A regional transmission utility needs a self-driving inspection robot for its outdoor substations, with a zoom camera and a thermal imager on a head that turns and tilts. Crews now walk each yard to read meters and look for hot joints. The robot must drive the paths by itself, stop, aim, report by radio and return to its dock.

The utility buys by open tender, in yearly lots. Bids are compared on price and on ten years of spares. Site technicians repair the machine with hand tools.

Given items: two cameras of up to 0.5 kg each, with bodies up to 50 x 60 mm and 102 mm long with their lens; docks with two 48 V charging rails, 92 mm apart. The yards' electric fields call for a trailing earth.

The maker is a mid-sized equipment builder with machining, sheet-metal, welding, painting and assembly shops. It has regular suppliers of castings, profiles, plastics, rubber, printed parts and circuit boards.

| Target | Value |
|---|---|
| Volume | 100 a year |
| Factory cost | 15,000 euros at most |
| Mass | 75 kg at most |
| Width, head at any angle | 800 mm at most |
| Height, any pose | 1.1 m at most |
| Turns round on a path of | 1.6 m |
| Ground | 10 degree slope, 20 mm steps, 50 mm stones between the wheels |
| Speed | 1.2 m/s or more |
| Stop from top speed, level | within 0.6 m |
| People in its way | safety-rated stop before contact |
| Running time | 6 h at a mean 150 W |
| View | all round, 45 degrees up and down at every bearing |
| Aim | repeats within 0.2 degrees, holds in 20 m/s wind |
| Weather | IP54, -10 to 40 °C |
| Battery change | one person, 20 minutes |

---

**What the limits mean in newtons**

I size everything at the 75 kg limit. On a 10 degree slope the weight pulls back with 75 x 9.81 x sin 10° = 128 N; rolling drag adds about 15 N. As the hardest push on the head I take the one that tips the robot sideways over a drive wheel. With the wheels 264 mm from the centreline and the tilt axis 710 mm up, that is about 75 x 9.81 x 0.264 / 0.71 = 274 N. At 275 N I check the mast's foot bolts and pan bearings; its other parts are still to be worked out.

**Turning on a narrow path**

Four driven wheels would grip well, but they scrub in every turn and need two more gearmotors and drivers. An axle amidships would turn the 910 x 460 mm body in about 1.0 m. It needs castors at both ends, though, and without springs a 20 mm step would lift a drive wheel. I put two driven wheels at the front and two castors 505 mm behind them. Both drive wheels then stay loaded on a step; at worst a castor lifts. The far corner swings at 718 mm, a 1.44 m circle.

**Wheels for trench covers**

A driven wheel must climb a step by its own grip. At 20 mm a 300 mm tyre needs a friction coefficient of 0.58, and a 200 mm tyre 0.75. I take the 300 mm tyre. With two thirds of the weight on the drive axle, each wheel carries 245 N and needs 245 x 0.075 = 18 N m on the step. The slope needs 143 x 0.15 / 2 = 11 N m. A 200 W, 3000 rpm servo with a 30:1 planetary gearbox gives 17 N m rated, 40 N m peak and 1.57 m/s.

The gearbox shaft should not carry the wheel. It plugs into a stub axle on a 6005 and a 6204 bearing, 40 mm apart. A bump of twice the wheel's load puts about 870 N on the outer bearing, well within its static rating of about 6.5 kN.

**Keeping loads out of the bodywork**

A folded body that carried everything would be weakened by its hatch and by its many sensor holes. Instead a welded frame of 25 x 25 x 1.5 mm steel tube takes wheels and mast, and the battery through its 3 mm floor. The 2 mm aluminium shell carries only its own fittings. Four turned pillars pass through holes in the deck and carry the pedestal straight onto the frame. The 275 N push makes 133 N m at the pillars' feet. Across their 80 mm spacing that is about 830 N for each of two M8 bolts.

**Two cameras that hold their aim**

A tall mast would see over equipment but breaks the height limit. Stacking both cameras on one side of the case would hang all their weight off the pan axis. Side by side, they balance across the case and sweep about 690 mm.

Belt drives would need brakes to hold against wind. A single-start worm on a 60-tooth wheel has a lead angle of 3.2 degrees and holds by friction. Wind at 20 m/s puts about 15 N on each sunshield, centred 45 mm behind the pan axis: 1.4 N m in all. The drive is rated at 5 N m. With an efficiency of about 0.4 that asks 5 / (60 x 0.4) = 0.21 N m of a stepper that holds 0.42 N m; what it keeps at full pan speed, 600 rpm, is to be tested. On the tilt axis, 5 N m carries the estimated 6.8 kg of moving head up to 75 mm out of balance. Pan and tilt use the same worm, wheel, motor and encoder, so one set of spares serves both.

The pan bearings' centres are 47 mm apart. The 275 N push loads the upper one with about 930 N, small for a 6006, rated at about 8 kN static.

**Wires past two turning joints**

A wound-up cable would need end stops and unwinding, so a capsule slip ring sits in the hollow pan shaft. The camera leads hang in a loop below the tilt shaft, enter it through a window and leave through hollow trunnions. No head cable is exposed to weather. A coupler at the pedestal's foot lets the whole mast unplug.

**Heat, rain and dust**

Electronics give about 70 W and full sun about 270 W. A closed shell of some 0.8 m² sheds roughly 8 W/K and would run 40 K above the air. A fan drawing an estimated 60 m³/h through two filter mats carries 20 W/K, so the air leaves 17 K warmer. Splash guards cover the mats from below, and the battery trough, the lowest place, drains through duckbill valves. The camera housings are closed and gasketed, with heaters and desiccant.

Lithium cells must not be charged below freezing, and the yards go down to -10 °C. The pack therefore has a 60 W heater, which the dock feeds through the charge port. Its management board switches the heater off once the cells are warm, and bars charging below 5 °C. Warming 9.5 kg by 15 K takes about 9.5 x 1 kJ/(kg K) x 15 K = 143 kJ: 40 minutes at 60 W, or an hour if 20 W leaks away.

**Stopping**

Each motor has a spring brake: 0.65 x 30 = 19.5 N m at the wheel, or 260 N for the pair. That gives 3.5 m/s² at 75 kg, and twice what the slope needs to hold. A two-channel safety relay drops drives, contactor and brakes together. Hand levers free the brakes for pushing a dead robot, and their switches bar the relay until both are back.

**Making a hundred a year**

The cost aim rules out large moulds. Frame, shell and floor are sawn or laser-cut, then folded or welded where needed. The faceted hump over the service hatch is vacuum formed on one male tool, which asks for draft and round corners. The lidar hood is nylon printed. The two camera housings justify an extrusion die, since screw ports and mounting pad then come free. Bearings, seals, castors, fan and stepper have common sizes, so spares can come from several makers.

**Assembly and service**

Weld, paint and floor the frame; fit drive units, castors and nose sensors; then battery, electronics and shell. The mast is built and tried on the bench, set on its pillars and bolted from below. The brake plugs go in last, because they lie under two of those bolts.

For a battery change, four screws free the hump and two the strap, which carries the fuse box. With its leads unplugged and two thin cables that cross it laid aside, the 9.5 kg pack lifts through the hatch, with only 2 mm to spare at its front face. The inlet filter comes off with four nuts. The outlet filter lies above the road lidar, so bumper and sensor plate must come down first. I accept that slower job to keep the fan low in the nose.

**Check against the brief**

- Cost: not costed. The folded shell, formed hump, shared worm drive and bought running gear serve it.
- Mass: to be weighed. I estimate 68 kg. That leaves 7 kg for the scanners and the pack's growth.
- Width: met, 600 mm over the fenders and about 690 mm swept by the head, of 800 mm.
- Height: met, 976 mm with the cameras tilted steeply down, of 1.1 m.
- Turning: met as drawn, 1.44 m. With the scanners on, it must be checked again against 1.6 m.
- Slope: met on torque, 11 N m needed of 17 N m. Grip, at least 143 / 490 = 0.29, is to be tested.
- Steps: to be tested. Torque suffices, but wet covers may not give 0.58 friction; if so, larger tyres are needed.
- Stones: met, 65 mm under the castor forks and 88 mm under the drive plates, for 50 mm stones.
- Speed: met, 1.57 m/s against 1.2 m/s.
- Stopping: to be tested. Braking takes 0.36 m, and 0.1 s of delay adds 0.16 m.
- People: missed. Sonars stop the robot through an ordinary microcontroller, which is no rated safety function, and nothing senses a touch. Outdoor safety laser scanners must watch nose, tail and both sides, because the tail swings out in a turn, and trip the safety relay in time even down a 10 degree slope; they may break the cost target.
- Running time: missed with an aged pack. A new, warm pack gives 48 V x 20 Ah / 150 W = 6.4 h; age, or a cold pack at -10 °C, may take that below 6 h. At 80% of its capacity it lasts 5.1 h. A larger pack is needed; a cold test must give its size, and hatch, trough, heater and mass follow.
- View: partly met. The head aims 50 degrees up and down at every bearing, but straight astern the robot's own deck hides what lies more than about 32 degrees down. The full 90 degrees is allowed only within 15 degrees of straight ahead, to clear hood and base. May the robot first turn on the spot, to bring such a target abeam? The buyer must say.
- Aim: to be tested. Worm backlash of 0.04 mm at 30 mm radius is 0.08 degrees. A weak spot is a hard push on one camera: 275 N x 0.163 m = 45 N m twists the pan worm, far above the drive's 8 N m peak, and may damage it. A slipping clutch at the worm wheel, or stronger gears, must be designed in.
- Weather: IP54, cooling and charging at -10 °C to be tested. On a 40 °C day the inside air reaches 57 °C, to be compared with the ratings of electronics and pack. By the sum above, the pack is warm enough to charge after about an hour in the dock.
- Battery change: to be timed.
- Docks and earth: contacts stand 92 mm apart, and a braid trails from the rear bracket. Its path crosses painted and anodised joints, which must be bonded and measured.
- Cameras: met, 50 x 60 x 102 mm bodies stand in tubes 114 mm across inside.
- Repair: to be tried. Hand tools free drive units and mast, but pressed bearings need pullers or whole spare units. Ten years of spares aren't priced.
- Driving and docking by itself: to be tested; the model holds no software.

Next steps; the model below shows none of these changes yet:

1. Draw and test what People and Aim ask for, work out the rest of the mast, and run the other tests named above.
2. Size the pack, then weigh and cost the robot.
3. Get the buyer's answer on the view; a no would change the mast.

All three hold up release.

design.py (build123d, millimetres) builds the pieces and their assembly, and ends with product, the parts list, where each made piece names the folder of its shop programs. Its other words: bodies: what moves as one, the first standing still; joins: how the copies of a body hold; joints: a tree, each at 0 in the pose drawn; couples: gears, screws, belts and cables; rolls: how it runs on the floor; cables: drawn only; order: each copy with the way it comes from, and how far; show: about six seconds of the product at work; along: threaded on before the wire is fixed; yearly: how many are made in a year; spec: the ratings, loads, sizes and flows of such a product; drives: what moves each axis; tools: tool points with their payload. Part 1 of 6:

FILE: design.py
"""Substation inspection robot: two driven wheels, two castors, a hooded lidar and a pan-tilt head with two cameras.

X is forward, Y left, Z up; the origin is on the ground under the drive axle.
"""

import math
from functools import cache

from build123d import *


# ---- Pose of the head
PAN, TILT = -80, 8
WIPER_PARK, WIPER_SWEEP = 115, 100  # from the bezel's x axis

# ---- Shell
FRONT, REAR, HALF_WIDTH = 230, -680, 230
DECK, CREASE, HEM = 355, 300, 203  # heights of the deck, the end faces' crease and the lower edge
LEAN = 12  # the end faces lean in below the crease
SKIN, SKIN_R, SEAM = 2, 3, 0.4  # sheet, inside bend radius, gap of a welded corner
LOBE = [(-606, HEM), (-560, 170), (-468, 170), (-418, HEM)]  # the side wall hangs down beside the castor
HATCH, HATCH_R = [(-555, 118), (-508, 162), (-224, 162)], 15  # half of the opening under the hump
FENDER_PATH, FENDER_W, FENDER_LIP = [(192, HEM), (95, 313), (-99, 313), (-168, 235)], 70, 13
SONAR_Z, FRONT_SONAR_Y, REAR_SONAR_Y, SIDE_SONAR_X, SIDE_SONAR_Z = 323, 184, 119, -582, 318
SONAR_D, BUTTON_D, STUD_D, PANEL_PLAY = 18, 22, 12, 0.3  # threaded barrels in the shell: M18 x 1, M22 x 1.5, M12 x 1
PANEL_SEAL_T, PANEL_SEAL_GAP = 1, 0.8  # rubber washers under their heads, free and squeezed
BUTTON_DOWN, BUTTON_Y = 40, 57  # the row of buttons, below the crease
ANTENNA_X, ANTENNA_Y, ANTENNA_PAD_D, WHIP = -602, 172, 64, 225
ANTENNA_PAD_T, ANTENNA_SEAT = 5, 4.2  # free and squeezed
SILL_W, SILL_T, SILL_SCREW_X, SILL_SCREW_Y = 20, 3, (150, -100, -350, -600), 217  # the ledge on which the shell stands
DECK_WINDOW, DECK_HOLE = (56, 132, 8), 16  # under the pedestal: for the mast's coupler, and round its pillars
ISOLATOR_X, ISOLATOR_Z, ISOLATOR, ISOLATOR_KNOB = -350, 300, (50, 50, 40), 44  # the main switch in the left wall
ISOLATOR_NOTCH = (3.2, 13)  # width and reach of the notch that keys its hole, IEC 60947-5-1
CLINCH = {4: (5.4, 7.9, 2, 0.9), 5: (6.4, 8.7, 2, 0.9), 8: (10.5, 12.7, 5.5, 2.2)}  # self-clinching nuts: shank and hole, body, its height, the shank's length

# ---- Hump; heights from its rim
GASKET_T, GASKET_GAP = 3, 2  # foam gaskets, free and squeezed down to their spacers
THICK_GASKET_T, THICK_GASKET_GAP, GASKET_W = 5, 3.4, 10  # those of hump and lidar, whose faces stray further
HUMP_WALL, HUMP_H, HUMP_SKIRT, HUMP_DRAFT, HUMP_R = 2.8, 84, 10, 4, 6
HUMP_TAIL, HUMP_TAIL_HALF, HUMP_CORNER_X, HUMP_HALF = -577, 135, -510, 197
HUMP_SHOULDER_X, HUMP_NOSE, HUMP_NOSE_HALF = -124, -88, 85
HUMP_RIDGE_X, HUMP_FLANK, HUMP_FACET_H, HUMP_BROW_H, HUMP_BROW = -405, 37, 70, 58, 45  # flank and brow in degrees from upright
HUMP_PANEL, HUMP_PANEL_H = [(-448, 8), (-196, 8), (-200, 72), (-372, 72)], 9  # x, and distance up the flank
HUMP_PAD_X, HUMP_PAD, HUMP_PAD_H = -366, (56, 232), 9
HUMP_BOSS_AT, HUMP_BOSS_D, HUMP_BOSS_H, HUMP_BOSS_SLOPE = (-522, -116), 24, 2.5, 30  # low on the rear slope
HUMP_GAP = 3  # round the pedestal
HUMP_SCREW_X, HUMP_SCREW_UP, HUMP_HOLE, HUMP_WASHER = (-426, -172), 54, 6, (4.3, 12, 1)  # wide holes let the plastic grow in the sun
HUMP_BRACKET_Y, HUMP_BRACKET_FOOT, HUMP_BRACKET_W = 171, 15, 24

# ---- Frame
TUBE, TUBE_WALL, TUBE_R, FRAME_Z = 25, 1.5, 3, 200
RAIL_Y, CROSS_X, CROSS_HOLE_Y = 170, (170, -53, -177, -402.5, -632.5), 40
FRAME_FRONT, FRAME_REAR, FRAME_MIDDLE = CROSS_X[0] + TUBE / 2, CROSS_X[-1] - TUBE / 2, (CROSS_X[0] + CROSS_X[-1]) / 2
FLOOR_T, FLOOR_HALF, FLOOR_FRONT, FLOOR_REAR = 3, 226, 205, -655
RAIL_SCREW_X, TAPPING = [165 - 195 * k for k in range(5)], (4.2, 9.5, 3.3)  # tapping screws: thread, length, pilot
FLOOR = FRAME_Z + TUBE + FLOOR_T
PLATE_T, DRIVE_PLATE_W, DRIVE_PLATE_DROP, CASTOR_PAD_T = 6, 130, 62, 5
RAIL_HOLE, SILL_HOLE = 5, 6.2  # in the floor: wide, for the stray of the welded frame and shell
BUMPER, BUMPER_R, BUMPER_HALF = 20, 2, 275
SLEEVE_D, SLEEVE_HOLE, SLEEVE_CHAMFER = 13.9, 14, 1.5  # welded through the tubes where M8 bolts would crush them

# ---- Drive wheels; z of the drive's pieces runs outward from the drive plate
TYRE_D, TYRE_W, TREAD_BLOCKS = 300, 54, 30
AXLE_Z, DRIVE_Y, WHEEL_AT = TYRE_D / 2, RAIL_Y + TUBE / 2 + PLATE_T, 76
BEAD_D, RIM_D, RIM_W, RIM_FLANGE, RIM_WALL = 203, 217, 40, 3, 2  # 203: the 12 inch bead seat
RIM_WELL_D, RIM_WELL_W = 190, 12
SPOKES, SPOKE_D, SPOKE_CROSSINGS, SPOKE_PCD, NIPPLE, VALVE = 20, 2, 2, 60, (4, 10), (7, 24)
HUB_D, HUB_BARREL, HUB_T, HUB_L = 68, 34, 4, 28
HUB_AT = WHEEL_AT - HUB_L / 2
HOUSING_D, HOUSING_T, HOUSING_BARREL, HOUSING_L, HOUSING_PCD = 116, 10, 58, 60, 100
HOUSING_SPIGOT, SPIGOT_L, SPIGOT_PLAY = 84, 5, 0.3
GEARBOX_PILOT, GEARBOX_PILOT_H, GEARBOX_PCD, GEARBOX_SHAFT, GEARBOX_SHAFT_L = 50, 3, 70, 14, 30  # 60 mm planetary flange
GEARBOX_L, MOTOR_L, BRAKE_L, ENCODER_L, MOTOR_SQUARE, DRIVE_RATIO = 72, 60, 28, 15, 60, 30
BRAKE_TORQUE, BRAKE_LEVER = 0.65, (6, 8, 45)  # N m at the motor; the hand release: thread, depth, length
LEVER_SWITCH, LEVER_SWITCH_AT, LEVER_SWITCH_PITCH = (22, 8, 20), 12, 14  # on the brake: its body, its distance from the lever, its screws
PLUNGER_D, PLUNGER_UP, PLUNGER_GAP = 4, 15, 0.2  # that switch's plunger
MOTOR_SOCKET, BRAKE_SOCKET, ENCODER_SOCKET, SOCKET_OUT, PLUG_D, PLUG_L, PLUG_THREAD = 17, 12, 12, 40, 20, 55, 8  # M17 x 1 and M12 x 1
BEARING = {"608": (8, 12.5, 22, 7), "6005": (25, 32, 47, 12), "6006": (30, 38, 55, 13), "6204": (20, 28.6, 47, 14)}  # bore, inner ring, outside, width
AXLE_SEAL, TILT_SEAL, PAN_SEAL = (28, 40, 7), (25, 40, 5), (80, 100, 10)  # DIN 3760 type A: shaft, bore, width
INNER_FLOAT, OUTER_BEARING_AT = 0.5, 38  # the outer bearing locates the axle; the inner one floats clear of the gearbox
INNER_BEARING_AT = GEARBOX_PILOT_H - SPIGOT_L + INNER_FLOAT
CIRCLIP_T, CIRCLIP_W, CIRCLIP_LUG, CIRCLIP_GAP, CIRCLIP_GROOVE = 1.75, 4.4, 6.4, 7.3, (49.5, 1.85)  # DIN 472 for a 47 mm bore
AXLE_COLLAR, AXLE_SEAT, AXLE_THREAD, AXLE_END, AXLE_SOCKET, AXLE_WASHER = 28, 20, 16, 111, 28, (17, 30, 3)
SOCKET_KEYWAY, SOCKET_GROOVE = 20, (19.2, 5)  # in the axle's socket: the keyway's depth; root and width of the groove into which the broach runs out
GEARBOX_KEY, HUB_KEY, WHEEL_KEY = (5, 22, 3, 2.3), (6, 18, 3.5, 2.8), (6, 14, 3.5, 2.8)  # DIN 6885 A: width, length, depth in the shaft, depth in the hub
GRIP, SLIP = 0.008, 0.04  # on a diameter: a bearing's tight seats are k5 and N7; a shaft lies under its hole
SLIDE = 0.02  # on a diameter: the H7 seat of an outer ring that floats

# ---- Castors
CASTOR_X, CASTOR_D, CASTOR_W, CASTOR_TRAIL, CASTOR_HUB, CASTOR_SHEET = -505, 160, 40, 45, 59, 4
CASTOR_H, CASTOR_PLATE, CASTOR_HOLES, CASTOR_RACE, CASTOR_RACE_H = FRAME_Z - CASTOR_PAD_T, (140, 110), (105, 80), 86, 14

# ---- Battery and electronics
BATTERY_X, BATTERY = -303, (154, 242, 200)
BOX_Z, BOX_L, BOX_HALF, BOX_FLANGE, BOX_SCREW_Y, BOX_SCREW_PITCH = 112, 160, 124, 150, 139, 58
DRAIN_D, DRAIN_L, DRAIN_Y = 10, 12, 100  # the trough's two drain valves, between its pads
PAD_T, PAD_SQUEEZE, STRAP_W = 5, 1.5, 40
BATTERY_Z = BOX_Z + SKIN + PAD_T - PAD_SQUEEZE
TRAY_X, TRAY, TRAY_T, MOUNT_PITCH, MOUNT_H, MOUNT_STUD = -507, (166, 390), 3, (140, 180), 15, 10
TRAY_Z = FLOOR + MOUNT_H
EAR, EAR_T = 14, 2  # mounting ears of the bought boxes
# Each box: size, then its places as x, y and turn; the ears lie on its length
DRIVER, DRIVER_AT = (112, 76, 34), [(85, 135, 0), (85, -135, 180)]
CONVERTER, CONVERTER_AT = (84, 130, 38), [(-115, 145, 90), (-115, -145, -90)]
CONTACTOR, CONTACTOR_AT = (72, 44, 50), [(-17, -52, 90)]
SAFETY_RELAY, SAFETY_RELAY_AT = (112, 40, 45), [(-17, 72, 90)]
PRECHARGE, PRECHARGE_AT = (50, 28, 16), [(119, -79, 0)]
PRECHARGE_RELAY, PRECHARGE_RELAY_AT = (36, 28, 30), [(46, -79, 0)]
SHUNT, SHUNT_AT = (70, 34, 30), [(-5, -152, 90)]
FUSE_BOX, FUSE_BOX_AT = (84, 38, 30), [(BATTERY_X, 0, 90)]  # on the battery's strap, under the hatch
IMU, IMU_AT = (36, 30, 16), [(TRAY_X, 99, 0)]
CONTROLLER, CONTROLLER_AT = (130, 150, 55), [(TRAY_X, 0, 90)]
SWITCH, SWITCH_AT = (112, 62, 28), [(TRAY_X, 150, 0)]
RADIO, RADIO_AT = (84, 38, 30), [(-312, -187.5, 0)]
BOARD_T, STANDOFF_H, BOARD_INSET, BOARD_HOLE = 1.6, 8, 4, 3.2
POWER_BOARD, POWER_BOARD_Y = (120, 80), -148
POWER_PLUGS = {
    "supply": (52, -22.5), "safety": (52, -7.5), "fan": (52, 7.5), "head": (52, 22.5), "controller": (20, 33), "probe": (-20, 33),
    "lamp": (-52, 22.5), "start": (-52, 7.5), "battery": (-52, -7.5), "off": (-52, -22.5), "sonars": (-20, -33),
}
GLAND, GLAND_PITCH, GLAND_NUT = 16, 1.5, (22, 5)
DRIVE_GLAND_X, MOTOR_GLAND_Y, ENCODER_GLAND_Y = -122, 65.5, 16.5
BRAKE_GLAND, LEVER_GLAND = (-102, (MOTOR_GLAND_Y + ENCODER_GLAND_Y) / 2), (-84, 70)
BRAKE_LEAD, BRAKE_BOW = 5, (12, 44)  # leads of brakes and lever switches, for glands that seal on 4.5 to 10; a brake lead's bow past its gland, and its rise
CHARGE_GLAND_X, ROAD_GLAND_X, CAMERA_GLAND_X = -604, 72, 108
PROBE_AT = (-604, -80)

# ---- Cooling: air comes in under the tray, passes computer, battery and drivers, and leaves under the nose
# About 60 m3/h through both mats carry off 20 W/K: with 70 W inside and 270 W of sun, the air warms by 17 K on its way
FAN, FAN_H, FAN_PITCH, FAN_AT = 120, 38, 105, (72, 0)
FAN_BORE, FAN_HUB, FAN_FLANGE, FAN_HOLE, FAN_BLADES = 115.6, 54, 5, 4.3, 5
FAN_GUARD_T, FAN_SCREW = 3, (5, 10, 7.5, 5.2)  # the screw cuts its own thread: diameter, length, head, clearance
VENT_SLOTS, VENT_PITCH, VENT_W, VENT_L = 9, 13, 10, 114
FILTER, FILTER_GAP, HOLDER_LIP = (128, 128, 12), 9, (100, 6)  # the mat, free and squeezed; width and height of the lips that shut it in
VENT_T, VENT_SPAN, VENT_STUDS, VENT_STUD_L = 1.2, 168, (154, 90), 12  # holder and splash guard: sheet, over their flanges, their studs
GUARD_L, GUARD_DROP = 140, 30  # shallow enough for the outlet's guard to tip out between its studs and the motors

# ---- Under the nose and the tail
SENSOR_PLATE, SENSOR_PLATE_T = [(182, -56), (182, 104), (138, 104), (138, 62), (157, 62), (157, -56)], 3
SENSOR_Z = FRAME_Z - BUMPER - SENSOR_PLATE_T
TONGUE_X, TONGUE_L, TONGUE_W, TONGUE_DIP = 152, 70, 64, 7  # bent behind the bumper, so that the road lidar's scan meets the ground 1 m ahead of the nose
ROAD_LIDAR_BACK, ROAD_LIDAR, ROAD_LIDAR_PITCH = 38, (60, 64), 40  # from that bend
NAV_CAMERA_AT, NAV_CAMERA, NAV_CAMERA_SCREWS = (158, 82), (40, 30, 28), [(-10, -9), (-10, 9)]
CHARGE_T, CHARGE_W, CHARGE_Z, CHARGE_FLANGE = 3, 138, 120, 34
CONTACT_BLOCK, CONTACT_BLOCK_Y, CONTACT_Z, CONTACT_Y, CONTACT_PITCH, CONTACT_THREAD = (20, 116, 26), 25, 150, 46, 12, 11
CONTACT_T, CONTACT_W, CONTACT_PATH = 1, 18, [(0, 26), (0, -20), (38, -50), (52, -50), (60, -44)]
TERMINAL_UP, LUG_D, LUG_T, LUG_NECK, LUG_BARREL, LUG_BEND = 20, 8.5, 0.8, 9, (4.9, 10), 45  # a lead's terminal, above the block
EARTH_Z, EARTH_W, EARTH_T = 130, 11, 0.8
EARTH_SLEEVE_T, EARTH_SLEEVE_Z = 0.5, (12, 118)

# ---- Pedestal and lidar
PAN_X, PEDESTAL, PEDESTAL_R, PEDESTAL_Z, PEDESTAL_TOP = -115, (180, 160), 6, DECK + GASKET_GAP, 515
PEDESTAL_FRONT = PAN_X + PEDESTAL[0] / 2
PEDESTAL_WALL, SEAT_WALL, SEAT_R, SEAT_LEAD, SEAT_PLAY = 5, 3, 5.5, 0.8, 0.2  # the tube, and the seats milled for its plates
PEDESTAL_PLATE_T, PEDESTAL_WINDOW, PEDESTAL_GASKET_W = 15, (100, 100, 15), 12
PEDESTAL_SCREW_X, PEDESTAL_SCREW_Y, PEDESTAL_SCREW_IN = (-73, -8), (-22, 22), PEDESTAL_PLATE_T / 2
PILLAR_D, PILLAR_HOLE, PILLAR_PLAY, PILLAR_SOCKET = 22, 14, 0.2, 3  # they carry the pedestal, and their spigots locate it
COUPLER = (98, 40, 20)
LIDAR_PORT_D, LIDAR_PORT_Z, LIDAR_SEAL_D = 20, 420, 40
LIDAR_X, LIDAR_R, LIDAR_WAIST, LIDAR_Z, LIDAR_TOP = 29, 74, 55, 357, 474
LIDAR_FOOT, LIDAR_BROW, LIDAR_POST = 10, 456, (-6, 7)  # the pale frame round the window
LIDAR_SCREW_X, LIDAR_SCREW_Y, LIDAR_BRACKET_T, LIDAR_BRACKET_W, LIDAR_BRACKET_NOSE = (0, 44), 44, 3, 110, 56
HOOD_R, HOOD_Z, HOOD_WALL, HOOD_SHOULDER, HOOD_TOP = 80, 466, 2.5, 498, 522
HOOD_STEP_X, HOOD_STEP_HALF, HOOD_SCREW_X, HOOD_SCREW_Y = (66, 46), (70, 60), (4, 28), 14

# ---- Pan joint
BASE_FLANGE, BASE_FLANGE_T, BASE_NECK, BASE_CORNER, BASE_TOP, BASE_BOLTS = 156, 12, 124, 22, 577, 124
BASE_FLOOR, BASE_ROOM, BASE_PILOT, BASE_SEAL_DEPTH = 10, 96, 36, 10.5
PAN_FLANGE_D, PAN_FLANGE_T, PAN_PCD, PAN_BORE, PAN_BEARING_Z, PAN_SHAFT_TOP = 70, 8, 56, 16, 545, 644
SKIRT_D, SKIRT_GAP, CASE_Z = (126, 156), 1.5, 595
PAN_HUB_PILOT, PAN_HUB_PCD = 60, 110
PAN_SPACER_D, PAN_SPACER_BORE, PAN_WAIST, PAN_WAIST_IN = 36, 30.1, 29.5, 2  # between the bearings: their spacer, and the shaft's relief
WAVE_WASHER, WAVE_GAP, WAVE_PRESS = (48, 54.6, 0.7), 2, 0.3  # bore, outside, sheet; its working height, and how far it is drawn beyond
SHAFT_NUT, NUT_PITCH = (45, 7), 1.5  # KM6 on M30 x 1.5
SLIP_RING, SLIP_FLANGE, SLIP_PCD, SLIP_ROTOR = (15.5, 36), (30, 2.5), 23, (9, 12, 7)  # rotor: diameter, height, across flats

# ---- Head case
CASE_W, CASE_D, CASE_ARC_Z, TILT_Z = 180, 160, 693, 710
CASE_FLOOR_T, SIDE_T, SIDE_REBATE, SIDE_CHAMFER, COVER_T, COVER_PLAY = 10, 12, 9, 2, 2, 0.4
SIDE_BEVEL = 7  # along the lower edges, running into the skirt
CASE_FLOOR, CASE_INSIDE, CASE_LAND = CASE_Z + CASE_FLOOR_T, CASE_W / 2 - SIDE_T, CASE_D / 2 - COVER_T - GASKET_GAP
SIDE_SCREW_X, COVER_SCREW_Y, COVER_SCREW_Z, COVER_SCREW_IN, SIDE_THREAD = 45, 45, 684, 4.5, 7.5
SIDE_COUNTERBORE, SIDE_DOWEL_X, SIDE_DOWEL, SIDE_DOWEL_OUT = (8, 7), 22, (4, 12), 4
TIE_D, TIE_AT = 10, (40, 33)  # the rod between the side plates, from the tilt axis
HEAD_BOARD, HEAD_BOARD_AT = (84, 66), (32, 644)
HEAD_PLUGS = {"slip ring": (17.5, 27), "thermal": (-26, 27), "zoom": (-8.8, 27), "pan motor": (36, 14), "tilt motor": (-36, 14), "tilt encoder": (36, -14), "pan encoder": (-36, -14)}

# ---- Worm drives, the same for pan and tilt
MODULE, TEETH, PRESSURE_ANGLE, BACKLASH, WORM_D, WORM_L = 1, 60, 20, 0.04, 18, 24
LEAD = math.pi * MODULE  # one start: at 3.2 degrees the worm holds without a brake
WORM_CENTRES, WORM_HEIGHT = (MODULE * TEETH + WORM_D) / 2, 25
WORM_NECK, WORM_SHOULDER, WORM_SET_AT = 15, 12, 20
WHEEL_BORE, WHEEL_FACE, WHEEL_HUB_D, WHEEL_HUB_L = 30, 12, 44, 9
BLOCK_AT, BLOCK_T, BLOCK_W, BLOCK_FOOT, BLOCK_FOOT_T, BLOCK_WEB_D = 27, 10, 40, 60, 8, 18
BLOCK_SCREWS, BLOCK_SCREW_AT, BLOCK_SCREW_HOLE, FORK_SCREWS, BLOCK_RECESS = 50, 5.5, 4.8, 16, (23, 1.5)
STEPPER, STEPPER_L, STEPPER_PITCH, STEPPER_PILOT, STEPPER_SHAFT, STEPPER_SHAFT_L = 42.3, 38, 31, 22, 5, 24  # NEMA 17
STEPPER_GAP, STEPPER_SHOULDER = 1, 4  # the worm's bearings carry the motor by its shaft; shoulder screws in rubber bushes only take its torque
BUSH_D, BUSH_L, BUSH_FLANGE, BUSH_FLANGE_T = 6, 2, 8, 1.2
RING_D, RING_L, READER, READER_GAP, READER_SCREWS = 48, 10, (20, 36, 12), 0.3, (37, 28)

# ---- Tilt joint
CAMERA_Y, TRUNNION_D = 163, 60
TILT_SHAFT_D, TILT_BORE, TILT_SET_Y, TILT_WINDOW = 36, 18, (34, 42), (44, 14, 14)
TRUNNION_T, TRUNNION_PCD, TRUNNION_BORE, TRUNNION_TIP, TRUNNION_PILOT, TRUNNION_FLAT, TRUNNION_PILOT_L = 5, 44, 11, 23, 20, 1.2, 4
CLOCK_PIN, CLOCK_PIN_Y, CLOCK_SLOT = (3, 12), 26, (3.1, 11, 4.2)  # a pin in the shaft clocks each trunnion by a slot: width, length, depth
O_RING, O_RING_Y, O_RING_GROOVE = (15, 1.5), 84, (15.6, 2)  # seals a trunnion in the shaft: bore, cord; root, width
CAP_D, CAP_T, CAP_RECESS, CAP_PCD = 72, 8, 47.1, 59  # its recess slips over the bearing, which centres it
TILT_SHOULDER = (42, 3)  # bore and thickness: the left bearing is held between it and its cap, and locates the shaft
TILT_FLOAT = 0.5  # the right bearing slides in its seat, clear of its shoulder
TILT_WAVE_WASHER, TILT_WAVE_GAP = (40, 46.6, 0.5), 1.5  # behind that bearing: it takes up 0.4 of stack either way at 60 to 100 N
STOP_R, STOP_D, STOP_L, STOP_OUT = 44, 5, 16, 10
DOWEL_GRIP, DOWEL_PLAY, DOWEL_ROOM = 0.03, 0.02, 1  # of the reamed holes that hold a dowel, of those that slip over it, and under its ends
TILT_RANGE, TILT_OVERRUN = 90, 2  # the stops stand beyond the controller's range
TILT_LIMITS = {15: TILT_RANGE, 50: 70, 180: 50}  # up to so much pan from ahead, the controller allows so much tilt up and down: clear of hood and base

# ---- Camera housings; z of their pieces runs forward from the tilt axis
OCTAGON, HOUSING_WALL, HOUSING_PAD = 118, 2, 6
NOSE, TAIL, BEZEL_T, REAR_CAP_T = 168, -188, 10, 8
SEAL_T, SEAL_GAP = 2, 1.5  # rubber gaskets, free and squeezed down to their spacers
TUBE_FRONT, TUBE_REAR = NOSE - BEZEL_T - SEAL_GAP, TAIL + REAR_CAP_T + SEAL_GAP
PORT_R, PORT_D, PORT_THREAD = 53, 11, 12  # closed screw ports of the extrusion; the gasket seals on their ends, all round each screw
WINDOW_D, WINDOW_T, APERTURE, BOND = 46, 3, 40, 0.2
LAMP_D, LAMP_HOLE, LAMP_AT, WIPER_HOLE = 14, 10, [(-16, 41), (16, 41)], 8.2
WIPER_AT, WIPER_L, WIPER_W, WIPER_LIFT, WIPER_T = (-27, -31), 65, 5, 5, 2
BLADE_L, BLADE_T, BLADE_PRESS = 46, 1, 0.5
SHIELD_GAP, SHIELD_T, SHIELD_TAIL, SHIELD_DROP, SHIELD_CLEAR, SHIELD_SCREW_X, SHIELD_R = 3, 1.5, -258, 14, 6, 15, 4
SLED_DROP, SLED_W, SLED_L, SLED_T, SLED_FOOT = 30, 34, 170, 6, (19, 10)  # the foot: height, thickness
SLED_SCREW, SLED_HOLES, SLED_THREAD = (10, -42), (50, 80), 6.8
HEATER, HEATER_AT, JUNCTION, JUNCTION_AT = (30, 30, 5), 130, (30, 20, 16), 158  # on the sled, from the bezel's back
MICROPHONE_D, MICROPHONE_L, MICROPHONE_PORT, MICROPHONE_THREAD = 18, 26, 51, 6

# ---- Fasteners
THREAD_DEPTH = {2.5: 6.5, 3: 7, 4: 9.5, 5: 11.5}  # of blind holes
PITCH = {2.5: 0.45, 3: 0.5, 4: 0.7, 5: 0.8, 6: 1, 8: 1.25, 10: 1.5, 16: 2}
CLEAR = {2.5: 2.9, 3: 3.4, 4: 4.5, 5: 5.5, 6: 6.6, 8: 9, 10: 11}
WIDE_M3 = 4  # clearance in bent sheet, and where a place is set
SPACER = {3: (3.2, 5), 4: (4.2, 7), 5: (5.3, 10)}  # in gaskets: bore, outside
CAP_HEAD = {2.5: (4.5, 2), 3: (5.5, 2.5), 4: (7, 3), 5: (8.5, 4), 6: (10, 5), 8: (13, 6)}  # ISO 4762: head, key
BUTTON_HEAD = {3: (5.7, 1.65, 2), 4: (7.6, 2.2, 2.5), 5: (9.5, 2.75, 3)}  # ISO 7380: head, height, key
HEXAGON = {4: (7, 2.8, 5), 8: (13, 5.3, 9.1), 10: (16, 6.4, 11.2), 16: (24, 10, 16)}  # across flats, ISO 4017 head, lock nut
SUNK = 2.24  # ISO 10642: head over thread

UP, DOWN, AHEAD, ASTERN, LEFT, RIGHT = (0, 0, 1), (0, 0, -1), (1, 0, 0), (-1, 0, 0), (0, 1, 0), (0, -1, 0)
ON, UNDER = (Align.CENTER, Align.CENTER, Align.MIN), (Align.CENTER, Align.CENTER, Align.MAX)
SIDES = (1, -1)


# ======== Sketching helpers

def sin(degrees):
    return math.sin(math.radians(degrees))


def cos(degrees):
    return math.cos(math.radians(degrees))


def tan(degrees):
    return math.tan(math.radians(degrees))


def facing(point, way):
    """A place on a face: its z axis is the way out of the material."""
    return Plane(origin=point, z_dir=way).location


def bolt_circle(diameter, count=4, start=45):
    return [(diameter / 2 * cos(start + k * 360 / count), diameter / 2 * sin(start + k * 360 / count)) for k in range(count)]


def corners(length, width, x=0, y=0):
    return [(x + i * length / 2, y + j * width / 2) for i in SIDES for j in SIDES]


def outline(points):
    """A sketch through (x, y) or (x, y, corner radius) points."""
    flat = [p[:2] for p in points]
    if sum(a[0] * b[1] - b[0] * a[1] for a, b in zip(flat, flat[1:] + flat[:1])) < 0:
        flat.reverse()
    with BuildSketch() as sketch:
        Polygon(*flat)
        for x, y, radius in (p for p in points if len(p) == 3):
            fillet(sketch.vertices().sort_by_distance((x, y, 0))[0], radius)
    return sketch.sketch


def strip(path, t, r):
    """Section of a bent sheet: one face follows the path, the metal lies to its left, r is the inside radius."""
    points = [Vector(p) for p in path]
    ways = [(b - a).normalized() for a, b in zip(points, points[1:])]
    lefts = [Vector(-w.Y, w.X) for w in ways]
    near, far = [path[0]], [tuple(points[0] + lefts[0] * t)[:2]]
    for point, a, b in zip(points[1:], lefts, lefts[1:]):
        outer = a.cross(b).Z > 0
        near.append((point.X, point.Y, r + t * outer))
        far.append((*tuple(point + (a + b) * (t / (1 + a.dot(b))))[:2], r + t * (not outer)))
    return outline(near + [path[-1], tuple(points[-1] + lefts[-1] * t)[:2]] + far[::-1])


def chamfered(profile):
    """The (r, z) corners of a turned profile; a third number breaks that corner."""
    points = []
    for k, p in enumerate(profile):
        here = Vector(p[:2])
        if len(p) == 2:
            points.append(p)
        else:
            points += [tuple(here + (Vector(q[:2]) - here).normalized() * p[2])[:2] for q in (profile[k - 1], profile[(k + 1) % len(profile)])]
    return points


def half_section(profile):
    return Plane.XZ * outline(chamfered(profile))


def octagon(across):
    return [(across / 2 / cos(22.5) * cos(22.5 + 45 * k), across / 2 / cos(22.5) * sin(22.5 + 45 * k)) for k in range(8)]


def cut_square(side, corner):
    """A square with its corners cut off."""
    a, b = side / 2, side / 2 - corner
    return [(a, b), (b, a), (-b, a), (-a, b), (-a, -b), (-b, -a), (b, -a), (a, -b)]


def plain_hole(d, depth):
    """Sunk from each current location."""
    Cylinder(d / 2, depth, align=UNDER, mode=Mode.SUBTRACT)


def drilled_hole(d, depth):
    """A blind hole that ends in the drill's point."""
    point = d / 2 / tan(59)
    add(Solid.revolve(half_section([(0, 0), (d / 2, 0), (d / 2, -depth), (0, -depth - point)]).face(), 360, Axis.Z), mode=Mode.SUBTRACT)


def reamed_hole(d, under, depth):
    """Drilled undersize and 1 deeper, then reamed."""
    plain_hole(d, depth)
    drilled_hole(d - under, depth + 1)


def tapped_hole(d, depth=None):
    """A blind thread, drilled three pitches deeper."""
    depth = depth or THREAD_DEPTH[d]
    plain_hole(d, depth)
    drilled_hole(round(d - PITCH[d], 1), depth + 3 * PITCH[d])


def sunk_hole(d, depth):
    """Clearance for a countersunk screw."""
    plain_hole(CLEAR[d], depth)
    Cone(d / 2, SUNK * d / 2, (SUNK - 1) * d / 2, align=UNDER, mode=Mode.SUBTRACT)


# ======== Shell and hump

LEAN_IN = (CREASE - HEM) * tan(LEAN)
SHELL_PROFILE = [(FRONT - LEAN_IN, HEM), (FRONT, CREASE), (FRONT, DECK), (REAR, DECK), (REAR, CREASE), (REAR + LEAN_IN, HEM)]
SONARS = [
    *[facing((FRONT, y, SONAR_Z), AHEAD) for y in (-FRONT_SONAR_Y, 0, FRONT_SONAR_Y)],
    *[facing((REAR, side * REAR_SONAR_Y, SONAR_Z), ASTERN) for side in SIDES],
    *[facing((SIDE_SONAR_X, side * HALF_WIDTH, SIDE_SONAR_Z), (0, side, 0)) for side in SIDES],
]
BUTTON_WAY = (-cos(LEAN), 0, -sin(LEAN))
LAMP = facing((REAR, 0, SONAR_Z), ASTERN)
START_BUTTON, STOP_BUTTON, OFF_BUTTON = [facing((REAR + BUTTON_DOWN * sin(LEAN), y, CREASE - BUTTON_DOWN * cos(LEAN)), BUTTON_WAY) for y in (BUTTON_Y, 0, -BUTTON_Y)]
BUTTONS = [LAMP, START_BUTTON, STOP_BUTTON, OFF_BUTTON]
ANTENNAS = [Pos(ANTENNA_X, side * ANTENNA_Y, DECK) for side in SIDES]
ISOLATOR_HOLE = Plane((ISOLATOR_X, HALF_WIDTH, ISOLATOR_Z), ASTERN, LEFT).location  # y is up
PILLARS = [(x, side * CROSS_HOLE_Y) for x in CROSS_X[1:3] for side in SIDES]


def make_shell():
    """One blank: the deck with four walls folded down."""
    bend = SKIN + SKIN_R  # the corners are welded shut and dressed before painting; they are drawn open
    with BuildPart() as shell:
        ends = Plane.XZ * strip(SHELL_PROFILE, SKIN, SKIN_R)
        extrude(ends, amount=HALF_WIDTH - SKIN - SEAM, both=True)
        with Locations(*[((FRONT + REAR) / 2, side * HALF_WIDTH, DECK) for side in SIDES]):
            Box(FRONT - REAR, 2 * bend, 2 * bend, mode=Mode.SUBTRACT)  # room for the side bends, and the corner reliefs
        shoulders = strip([(HALF_WIDTH, DECK - 2 * bend), (HALF_WIDTH, DECK), (-HALF_WIDTH, DECK), (-HALF_WIDTH, DECK - 2 * bend)], SKIN, SKIN_R)
        extrude(Plane.YZ.offset(REAR + bend) * shoulders, amount=FRONT - REAR - 2 * bend)
        wall = outline([*SHELL_PROFILE[:2], (FRONT, DECK - bend), (REAR, DECK - bend), *SHELL_PROFILE[4:], *[(x, z, 10) for x, z in LOBE]])
        for start in (-HALF_WIDTH, HALF_WIDTH - SKIN):
            extrude(Plane.XZ.offset(start) * wall, amount=SKIN)
        with BuildSketch(Plane.XY.offset(DECK)):
            add(outline([(x, side * y, HATCH_R) for side in SIDES for x, y in HATCH[::side]]))
            with Locations((PAN_X, 0)):
                RectangleRounded(*DECK_WINDOW)
            with Locations(*PILLARS):
                Circle(DECK_HOLE / 2)
        extrude(amount=-SKIN, mode=Mode.SUBTRACT)
        for places, d in ((SONARS, SONAR_D), (BUTTONS + [ISOLATOR_HOLE], BUTTON_D), (ANTENNAS, STUD_D)):
            with Locations(*places):
                Hole((d + PANEL_PLAY) / 2, 2 * SKIN)
        with Locations(ISOLATOR_HOLE):
            Box(*ISOLATOR_NOTCH, SKIN, align=(Align.CENTER, Align.MIN, Align.MAX), mode=Mode.SUBTRACT)
    return shell.part


def make_fender(side):
    """The left (1) or right (-1) one stands on the shell's side at y = 0; each of its three flats has a mitred lip."""
    path, bend = FENDER_PATH, SKIN + SKIN_R
    with BuildPart() as fender:
        extrude(Plane.XZ * strip(path, SKIN, SKIN_R), amount=bend - FENDER_W)
        for k, (a, b) in enumerate(zip(path, path[1:])):
            start, end = Vector(a[0], 0, a[1]), Vector(b[0], 0, b[1])
            length, flat = (end - start).length, Plane(origin=start, x_dir=LEFT, z_dir=end - start)
            first, last = (0, 0) if k == 0 else (3, 7), (0, 0) if k == 2 else (3, 7)  # set-backs of the lip's root and edge
            root = strip([(FENDER_W - 2 * bend, 0), (FENDER_W, 0), (FENDER_W, bend + 1)], SKIN, SKIN_R)
            extrude(flat.offset(first[0]) * root, amount=length - first[0] - last[0])
            lip = outline([(first[0], bend + 1), (length - last[0], bend + 1), (length - last[1], FENDER_LIP), (first[1], FENDER_LIP)])
            extrude(Plane(origin=start + Vector(0, FENDER_W, 0), x_dir=end - start, z_dir=RIGHT) * lip, amount=SKIN)
        if side < 0:
            mirror(about=Plane.XZ, mode=Mode.REPLACE)
    return fender.part


HUMP_Z = DECK + THICK_GASKET_GAP
HUMP_RIM = [(HUMP_TAIL, HUMP_TAIL_HALF), (HUMP_CORNER_X, HUMP_HALF), (HUMP_SHOULDER_X, HUMP_HALF), (HUMP_NOSE, HUMP_NOSE_HALF)]
FLANK = Plane(origin=(0, -HUMP_HALF, HUMP_SKIRT), x_dir=AHEAD, z_dir=(0, -cos(HUMP_FLANK), sin(HUMP_FLANK)))  # the right one; y runs up it
HUMP_SCREWS = [Pos(x, 0, 0) * Rot(0, 0, turn) * FLANK.location * Pos(0, HUMP_SCREW_UP, 0) for x in HUMP_SCREW_X for turn in (0, 180)]
NOTCH_X, NOTCH_HALF = PAN_X - PEDESTAL[0] / 2 - HUMP_GAP, PEDESTAL[1] / 2 + HUMP_GAP


def facet(a, b, lean, z):
    """A plane through the plan line a to b at height z, leaning in from upright; outside is on the line's left."""
    along = (Vector(b) - Vector(a)).normalized()
    return Plane(origin=(*a, z), x_dir=along, z_dir=(-along.Y * cos(lean), along.X * cos(lean), sin(lean)))


def boss(base, points, height, inset, *cuts):
    """A raised panel with 45 degree edges, rooted under its base plane and trimmed by the cuts."""
    sunk = HUMP_R
    with BuildPart() as panel:
        extrude(base.offset(-inset - sunk) * offset(outline(points), sunk + inset - inset * math.sqrt(2), kind=Kind.INTERSECTION), amount=height + sunk, taper=45)
        for cut in cuts:
            split(bisect_by=cut.offset(-inset), keep=Keep.BOTTOM)
        fillet([e for e in panel.edges() if base.to_local_coords(e.center()).Z > 1 - inset - sunk], HUMP_R - inset)
    return panel.part


def hump_body(inset, below=0):
    """The hump's faceted body, with every face moved in by inset and the skirt carried on below the rim."""
    rear_lean = math.degrees(math.atan((HUMP_RIDGE_X - HUMP_TAIL) / (HUMP_H - HUMP_SKIRT)))
    rise = HUMP_FACET_H - HUMP_SKIRT
    apex = Vector(HUMP_TAIL + rise * tan(rear_lean), HUMP_HALF - rise * tan(HUMP_FLANK), HUMP_FACET_H)
    tail, corner, shoulder, nose = HUMP_RIM
    a, b = Vector(*tail, HUMP_SKIRT), Vector(*corner, HUMP_SKIRT)
    rim = [(HUMP_TAIL, 0), *HUMP_RIM]
    faces = [facet(p, q, HUMP_DRAFT, HUMP_SKIRT) for p, q in zip(rim, rim[1:])]
    faces += [facet(rim[0], tail, rear_lean, HUMP_SKIRT), facet(corner, shoulder, HUMP_FLANK, HUMP_SKIRT), Plane(origin=a, z_dir=(apex - a).cross(b - a))]
    faces += [facet(shoulder, nose, HUMP_BROW, HUMP_BROW_H), Plane.XY.offset(HUMP_H)]
    notch = [facet((NOTCH_X, NOTCH_HALF), (NOTCH_X, 0), HUMP_DRAFT, 0), facet((0, NOTCH_HALF), (NOTCH_X, NOTCH_HALF), HUMP_DRAFT, 0)]
    with BuildPart() as pocket:
        with Locations((NOTCH_X, 0, 0)):
            Box(400, 400, 400)
        for face in notch:
            split(bisect_by=face.offset(-inset), keep=Keep.TOP)
    with BuildPart() as body:
        with Locations((HUMP_TAIL - 20, 0, -below)):
            Box(-HUMP_TAIL, HUMP_HALF + 20, HUMP_H + below + 20, align=Align.MIN)
        for face in faces:
            split(bisect_by=face.offset(-inset), keep=Keep.BOTTOM)
        add(pocket.part, mode=Mode.SUBTRACT)
        mirror(about=Plane.XZ)
        fillet([e for e in body.edges() if abs(e.center().X - NOTCH_X) < 12 and e.bounding_box().size.Z > HUMP_H / 2], HUMP_GAP + inset)
        fillet([e for e in body.edges() if e.center().Z > 1 - below and (e.center().Z > HUMP_H - inset - 1 or abs(e.center().X - NOTCH_X) > 12)], HUMP_R - inset)
        foot = FLANK.origin + FLANK.y_dir * HUMP_PANEL[0][1]
        panel = boss(FLANK, HUMP_PANEL, HUMP_PANEL_H, inset, facet((0, foot.Y), (-1, foot.Y), HUMP_DRAFT, foot.Z))
        add([panel, panel.mirror(Plane.XZ)])
        length, width = HUMP_PAD
        add(boss(Plane.XY.offset(HUMP_H), [(HUMP_PAD_X + i * length / 2, j * width / 2) for i, j in ((1, 1), (-1, 1), (-1, -1), (1, -1))], HUMP_PAD_H, inset))
        x, y = HUMP_BOSS_AT
        crown = HUMP_BOSS_D / 2 - inset * tan(HUMP_BOSS_SLOPE / 2)
        with Locations(facing((x, y, HUMP_SKIRT + (x - HUMP_TAIL) / tan(rear_lean)), (-cos(rear_lean), 0, sin(rear_lean))) * Pos(0, 0, HUMP_BOSS_H - inset)):
            Cone(crown + (HUMP_BOSS_H + 1) / tan(HUMP_BOSS_SLOPE), crown, HUMP_BOSS_H + 1, align=UNDER)
    return body.part


def make_hump():
    with BuildPart() as hump:
        add(hump_body(0))
        add(hump_body(HUMP_WALL, below=1), mode=Mode.SUBTRACT)
        with Locations(*HUMP_SCREWS):
            Hole(HUMP_HOLE / 2, 2 * HUMP_WALL)
    return hump.part


def make_hump_gasket():
    half = [*HUMP_RIM, (HUMP_NOSE, NOTCH_HALF), (NOTCH_X, NOTCH_HALF)]
    with BuildPart() as gasket:
        with BuildSketch():
            rim = outline(half + [(x, -y) for x, y in half[::-1]])
            add(offset(rim, 1, kind=Kind.INTERSECTION, mode=Mode.PRIVATE))
            add(offset(rim, 1 - GASKET_W, kind=Kind.INTERSECTION, mode=Mode.PRIVATE), mode=Mode.SUBTRACT)
        extrude(amount=THICK_GASKET_T)
    return gasket.part


def make_antenna_pad():
    with BuildPart() as pad:
        Cylinder(ANTENNA_PAD_D / 2, ANTENNA_PAD_T, align=ON)
        Hole((STUD_D + PANEL_PLAY) / 2)
    return pad.part


def make_bumper():
    with BuildPart() as bar:
        with BuildSketch(Plane.XZ):
            RectangleRounded(BUMPER, BUMPER, BUMPER_R)
        extrude(amount=BUMPER_HALF, both=True)
        with GridLocations(0, 2 * CROSS_HOLE_Y, 1, 2):
            Hole(CLEAR[8] / 2)
    return bar.part


def make_charging_bracket():
    """Hangs under the rear cross tube; the origin is on the tube's underside, at its middle."""
    face = -TUBE / 2 - CHARGE_T
    with BuildPart() as bracket:
        extrude(Plane.XZ * strip([(face + CHARGE_FLANGE, 0), (face, 0), (face, CHARGE_Z - FRAME_Z)], CHARGE_T, CHARGE_T), amount=CHARGE_W / 2, both=True)
        with GridLocations(0, 2 * CROSS_HOLE_Y, 1, 2):
            Hole(CLEAR[8] / 2, 2 * CHARGE_T)
        with Locations(*[facing((face, y, z - FRAME_Z), ASTERN) for y, z in ((CONTACT_BLOCK_Y, CONTACT_Z), (-CONTACT_BLOCK_Y, CONTACT_Z), (0, EARTH_Z))]):
            plain_hole(CLEAR[4], CHARGE_T)
    return bracket.part


# ======== Wheels

RIM_PROFILE = [
    (RIM_WELL_D / 2 - RIM_WALL, RIM_WELL_W / 2 + 1, 4), (BEAD_D / 2 - RIM_WALL, RIM_WELL_W / 2 + 5), (BEAD_D / 2 - RIM_WALL, RIM_W / 2, 4), (RIM_D / 2, RIM_W / 2, 1),
    (RIM_D / 2, RIM_W / 2 - RIM_FLANGE), (BEAD_D / 2, RIM_W / 2 - RIM_FLANGE), (BEAD_D / 2, RIM_WELL_W / 2 + 4), (RIM_WELL_D / 2, RIM_WELL_W / 2),
]
HUB_PROFILE = [
    (AXLE_SEAT / 2, HUB_L / 2, 0.5), (HUB_BARREL / 2, HUB_L / 2, 0.5), (HUB_BARREL / 2, HUB_L / 2 - 1), (HUB_D / 2, HUB_L / 2 - 1), (HUB_D / 2, HUB_L / 2 - 1 - HUB_T), (HUB_BARREL / 2, HUB_L / 2 - 1 - HUB_T),
]


def both_sides(profile):
    return profile + [(r, -z, *edge) for r, z, *edge in profile[::-1]]


def make_spoked_wheel():
    """A drop-well rim, laced with crossed wire spokes to a keyed hub."""
    step, bed = 360 / SPOKES, (RIM_WELL_D - RIM_WALL) / 2
    wires = []
    for k in range(SPOKES):
        side, lead = SIDES[k % 2], SIDES[k // 2 % 2]  # leading spokes lie outside their flange, trailing ones inside
        turn = (k + 2 * lead * SPOKE_CROSSINGS) * step
        head = Vector(SPOKE_PCD / 2 * cos(turn), SPOKE_PCD / 2 * sin(turn), side * (HUB_L / 2 - 1 - HUB_T / 2 + lead * (HUB_T / 2 - 0.3)))
        tip = Vector(bed * cos(k * step), bed * sin(k * step), 0)
        along = Plane(origin=tip, z_dir=head - tip)
        wires += [Solid.make_cylinder(SPOKE_D / 2, (head - tip).length - 1, along.offset(1)), Solid.make_cylinder(NIPPLE[0] / 2, NIPPLE[1], along)]
    with BuildPart() as wheel:
        revolve(half_section(both_sides(HUB_PROFILE)), Axis.Z)
        keyway(HUB_KEY, AXLE_SEAT, -HUB_L / 2, HUB_L / 2)
        revolve(Plane.XZ * outline(both_sides(RIM_PROFILE)), Axis.Z)
        add(wires)
        with Locations(Rot(0, 0, -step / 2) * facing((bed, 0, 0), ASTERN)):
            Cylinder(VALVE[0] / 2, VALVE[1], align=ON)
    return wheel.part


def make_tyre():
    """It comes on its wheel, pumped up to 2.5 bar."""
    # Tyre, tube and air are drawn as one
    crown, half, bead, seat, lip = TYRE_D / 2, TYRE_W / 2, RIM_W / 2 - RIM_FLANGE, BEAD_D / 2, RIM_D / 2 + 0.5
    with BuildPart() as tyre:
        with BuildSketch(Plane.XZ):
            with BuildLine():
                Polyline((lip, -bead - 2), (lip, -bead), (seat, -bead), (seat, bead), (lip, bead), (lip, bead + 2))
                for side in SIDES:
                    ThreePointArc((lip, side * (bead + 2)), (crown - 25, side * half), (crown - 8, side * (half - 7)))
                ThreePointArc((crown - 8, half - 7), (crown, 0), (crown - 8, 7 - half))
            make_face()
        revolve(axis=Axis.Z)
        with Locations(*[Rot(0, 0, (k + side / 4) * 360 / TREAD_BLOCKS) * Pos(crown, 0, side * 16) * Rot(side * 25, -side * 22, 0) for k in range(TREAD_BLOCKS) for side in SIDES]):
            Box(16, 4, 26, mode=Mode.SUBTRACT)  # tread grooves
    return tyre.part


def make_castor_plate():
    """The castor's fixed part; its top is at z = 0."""
    crown = 2 * CASTOR_SHEET + CASTOR_RACE_H
    with BuildPart() as plate:
        with BuildSketch():
            RectangleRounded(*CASTOR_PLATE, 10)
            with Locations(*corners(*CASTOR_HOLES)):
                Circle(CLEAR[10] / 2, mode=Mode.SUBTRACT)
        extrude(amount=-CASTOR_SHEET)
        with Locations((0, 0, -CASTOR_SHEET)):
            Cone(CASTOR_RACE / 2 - 3, CASTOR_RACE / 2 - 12, CASTOR_RACE_H / 2 - 0.2, align=UNDER)  # upper ball race
        Cylinder(7, crown + 0.2, align=UNDER)  # king pin
        with Locations((0, 0, -crown - 0.2)):
            Cone(7, 10.5, 3.5, align=UNDER)
    return plate.part


CASTOR_AXLE = Location((-CASTOR_TRAIL, 0, CASTOR_D / 2 - CASTOR_H), (90, 0, 0))


def make_castor_fork():
    top, half = -CASTOR_SHEET - CASTOR_RACE_H, CASTOR_HUB / 2 + CASTOR_SHEET
    legs = strip([(half, -CASTOR_H), (half, top), (-half, top), (-half, -CASTOR_H)], CASTOR_SHEET, 6)
    axle = CASTOR_AXLE.position
    cheek = outline([(CASTOR_RACE / 2, top), (-CASTOR_RACE / 2, top), (axle.X - 19, axle.Z - 15, 12), (axle.X + 9, axle.Z - 15, 12), (CASTOR_RACE / 2, top - CASTOR_RACE_H)])
    with BuildPart() as fork:
        extrude(Plane.YZ * legs, amount=CASTOR_D, both=True)
        extrude(Plane.XZ * cheek, amount=CASTOR_D, both=True, mode=Mode.INTERSECT)
        with Locations((0, 0, top)):
            Cone(CASTOR_RACE / 2, CASTOR_RACE / 2 - 3, CASTOR_RACE_H / 2, align=ON)  # lower ball race
            Hole(7.1, CASTOR_RACE_H)
        with Locations(CASTOR_AXLE):
            Cylinder(6, 2 * half + 20)
        for side in SIDES:  # the axle's head and nut
            with BuildSketch(Plane((axle.X, side * half, axle.Z), AHEAD, (0, side, 0))):
                RegularPolygon(9.5, 6, major_radius=False)
            extrude(amount=8)
    return fork.part


def make_castor_wheel():
    crown, half, rim = CASTOR_D / 2, CASTOR_W / 2, CASTOR_D / 2 - 28
    side = [(6.1, CASTOR_HUB / 2 - 0.2), (14, CASTOR_HUB / 2 - 0.2), (16, 8), (rim - 5, 8), (rim - 3, half - 3), (rim, half - 3), (rim, half), (crown, half, 17)]
    with BuildPart() as wheel:
        revolve(Plane.XZ * outline(both_sides(side)), Axis.Z)
    return wheel.part


# ======== Pedestal and lidar

PEDESTAL_H = PEDESTAL_TOP - PEDESTAL_Z
PEDESTAL_SEAT = PEDESTAL[0] - 2 * SEAT_WALL, PEDESTAL[1] - 2 * SEAT_WALL, SEAT_R
LIDAR_PORT = facing((PEDESTAL[0] / 2, 0, LIDAR_PORT_Z - PEDESTAL_Z), AHEAD)


def pedestal_screws(z, inset=0):
    """Places round the pedestal's wall for the screws of one plate: two on each side, two in front."""
    length, width = PEDESTAL
    sides = [facing((x, side * (width / 2 - inset), z), (0, side, 0)) for side in SIDES for x in PEDESTAL_SCREW_X]
    return sides + [facing((length / 2 - inset, y, z), AHEAD) for y in PEDESTAL_SCREW_Y]

def make_pedestal():
    """Each end is milled out to a seat, with a shoulder that sets its plate level."""
    length, width = PEDESTAL
    with BuildPart() as tube:
        with BuildSketch():
            RectangleRounded(length, width, PEDESTAL_R)
            RectangleRounded(length - 2 * PEDESTAL_WALL, width - 2 * PEDESTAL_WALL, PEDESTAL_R - PEDESTAL_WALL, mode=Mode.SUBTRACT)
        extrude(amount=PEDESTAL_H)
        with BuildSketch(Plane.XY, Plane.XY.offset(PEDESTAL_H - PEDESTAL_PLATE_T)):
            RectangleRounded(*PEDESTAL_SEAT)
        extrude(amount=PEDESTAL_PLATE_T, mode=Mode.SUBTRACT)
        ends = tube.faces().filter_by(Plane.XY).sort_by(Axis.Z)
        chamfer(ends[0].inner_wires().edges() + ends[-1].inner_wires().edges(), SEAT_LEAD)
        with Locations(*pedestal_screws(PEDESTAL_SCREW_IN), *pedestal_screws(PEDESTAL_H - PEDESTAL_SCREW_IN)):
            plain_hole(CLEAR[5], SEAT_WALL)
        with Locations(LIDAR_PORT):
            plain_hole(LIDAR_PORT_D, PEDESTAL_WALL)
    return tube.part


def make_pedestal_gasket():
    """The pedestal's foot presses it straight down on the deck, all round the deck's openings."""
    length, width = PEDESTAL
    with BuildPart() as gasket:
        with BuildSketch():
            RectangleRounded(length, width, PEDESTAL_R)
            RectangleRounded(length - 2 * PEDESTAL_GASKET_W, width - 2 * PEDESTAL_GASKET_W, PEDESTAL_R, mode=Mode.SUBTRACT)
        extrude(amount=GASKET_T)
    return gasket.part


PILLAR_Z, PILLAR_SPIGOT = FLOOR - FLOOR_T, PILLAR_HOLE - PILLAR_PLAY
PILLAR_SHOULDER, PILLAR_L = DECK - SKIN - PILLAR_Z, PEDESTAL_Z + PILLAR_SOCKET - PILLAR_Z
PILLAR_PROFILE = [
    (CLEAR[8] / 2, 0), (PILLAR_SPIGOT / 2, 0, 0.5), (PILLAR_SPIGOT / 2, FLOOR_T), (PILLAR_D / 2, FLOOR_T, 0.5), (PILLAR_D / 2, PILLAR_SHOULDER, 0.5),
    (PILLAR_SPIGOT / 2, PILLAR_SHOULDER), (PILLAR_SPIGOT / 2, PILLAR_L, 0.8), (CLEAR[8] / 2, PILLAR_L),
]


def make_pillar():
    """Stands in the floor on a sleeve of the frame; its shoulder backs the deck, and its top carries the pedestal's foot."""
    with BuildPart() as pillar:
        revolve(half_section(PILLAR_PROFILE), Axis.Z)
    return pillar.part


def make_lidar_seal():
    with BuildPart() as seal:
        Cylinder(LIDAR_SEAL_D / 2, THICK_GASKET_T, align=ON)
        Hole(LIDAR_PORT_D / 2)
    return seal.part


def d_shape(back, radius):
    """Plan of the lidar and its hood: square behind the scanning axis, round in front."""
    with BuildSketch() as plan:
        with BuildLine():
            Polyline((0, radius), (back, radius), (back, -radius), (0, -radius))
            ThreePointArc((0, -radius), (radius, 0), (0, radius))
        make_face()
    return plan.sketch


LIDAR_BACK = PEDESTAL_FRONT + THICK_GASKET_GAP - LIDAR_X
LIDAR_SCREWS = [(x - LIDAR_X, side * LIDAR_SCREW_Y) for x in LIDAR_SCREW_X for side in SIDES]
HOOD_SCREWS = [(x - LIDAR_X, side * HOOD_SCREW_Y) for x in HOOD_SCREW_X for side in SIDES]


def make_lidar_case():
    """The pale casting of the lidar: head, foot and a post on each side. Heights are from the ground."""
    post0, post1 = (x - LIDAR_X for x in LIDAR_POST)
    with BuildPart() as case:
        extrude(Plane.XY.offset(LIDAR_Z) * d_shape(post0, LIDAR_R), amount=LIDAR_TOP - LIDAR_Z)
        opening = outline([(post1, LIDAR_Z + LIDAR_FOOT, 14), (2 * LIDAR_R, LIDAR_Z + LIDAR_FOOT), (2 * LIDAR_R, LIDAR_BROW), (post1, LIDAR_BROW, 8)])
        extrude(Plane.XZ * opening, amount=LIDAR_R, both=True, mode=Mode.SUBTRACT)
        with Locations((0, 0, LIDAR_Z + LIDAR_FOOT)):
            Box(2 * LIDAR_R, 2 * LIDAR_R - 10, LIDAR_BROW - LIDAR_Z - LIDAR_FOOT, align=ON, mode=Mode.SUBTRACT)
        with Locations(*[(x, y, LIDAR_TOP) for x, y in LIDAR_SCREWS]):
            plain_hole(5, 9)  # M5
        with Locations(*[(x, y, LIDAR_TOP) for x, y in HOOD_SCREWS]):
            plain_hole(4, 8)  # M4
    return case.part


def make_lidar_window():
    """The black, waisted scanning window, and the black back with its socket."""
    foot, edge = LIDAR_Z + LIDAR_FOOT, LIDAR_R - 2
    case = make_lidar_case()
    with BuildPart() as window:
        revolve(Plane.XZ * outline([(0, foot), (edge, foot), (edge, foot + 12), (LIDAR_WAIST, LIDAR_BROW - 28, 20), (edge, LIDAR_BROW - 4), (edge, LIDAR_BROW), (0, LIDAR_BROW)]), Axis.Z)
        split(bisect_by=Plane.YZ, keep=Keep.TOP)
        with Locations((LIDAR_BACK, 0, foot)):
            Box(-LIDAR_BACK, 2 * edge - 6, LIDAR_BROW - foot, align=(Align.MIN, Align.CENTER, Align.MIN))
        with Locations((LIDAR_BACK, 0, LIDAR_Z)):
            Box(LIDAR_POST[0] - LIDAR_X - LIDAR_BACK, 2 * edge, LIDAR_TOP - LIDAR_Z, align=(Align.MIN, Align.CENTER, Align.MIN))
        with Locations(facing((LIDAR_BACK, 0, LIDAR_PORT_Z), ASTERN)):
            Cylinder(7, 14, align=ON)  # M12 socket
        add(case, mode=Mode.SUBTRACT)
    return window.part


def hood_body(inset):
    """The hood's stepped body, moved in by inset; the origin is on the lidar's axis, at the hood's lower edge."""
    back, shoulder, top = PEDESTAL_FRONT + 0.5 - LIDAR_X + inset, HOOD_SHOULDER - HOOD_Z - inset, HOOD_TOP - HOOD_Z - inset
    radius = HOOD_R - inset
    with BuildPart() as body:
        revolve(Plane.XZ * outline([(0, 0), (radius - 2, 0), (radius, 14, 10), (radius - 9, shoulder, 8 - inset), (0, shoulder)]), Axis.Z)
        split(bisect_by=Plane.YZ, keep=Keep.TOP)
        extrude(body.faces().sort_by(Axis.X)[0], amount=-back)
        steps = []
        for z, nose, half in zip((shoulder - 4, top), HOOD_STEP_X, HOOD_STEP_HALF):
            nose, half = nose - LIDAR_X - inset, half - inset
            steps.append(Plane.XY.offset(z) * outline([(back, half), (back, -half), (nose, -half, 14 - inset), (nose, half, 14 - inset)]))
        loft(steps, ruled=True)
        fillet([e for e in body.edges().group_by(Axis.Z)[-1] if e.center().X > back + 1], 5 - inset)
    return body.part
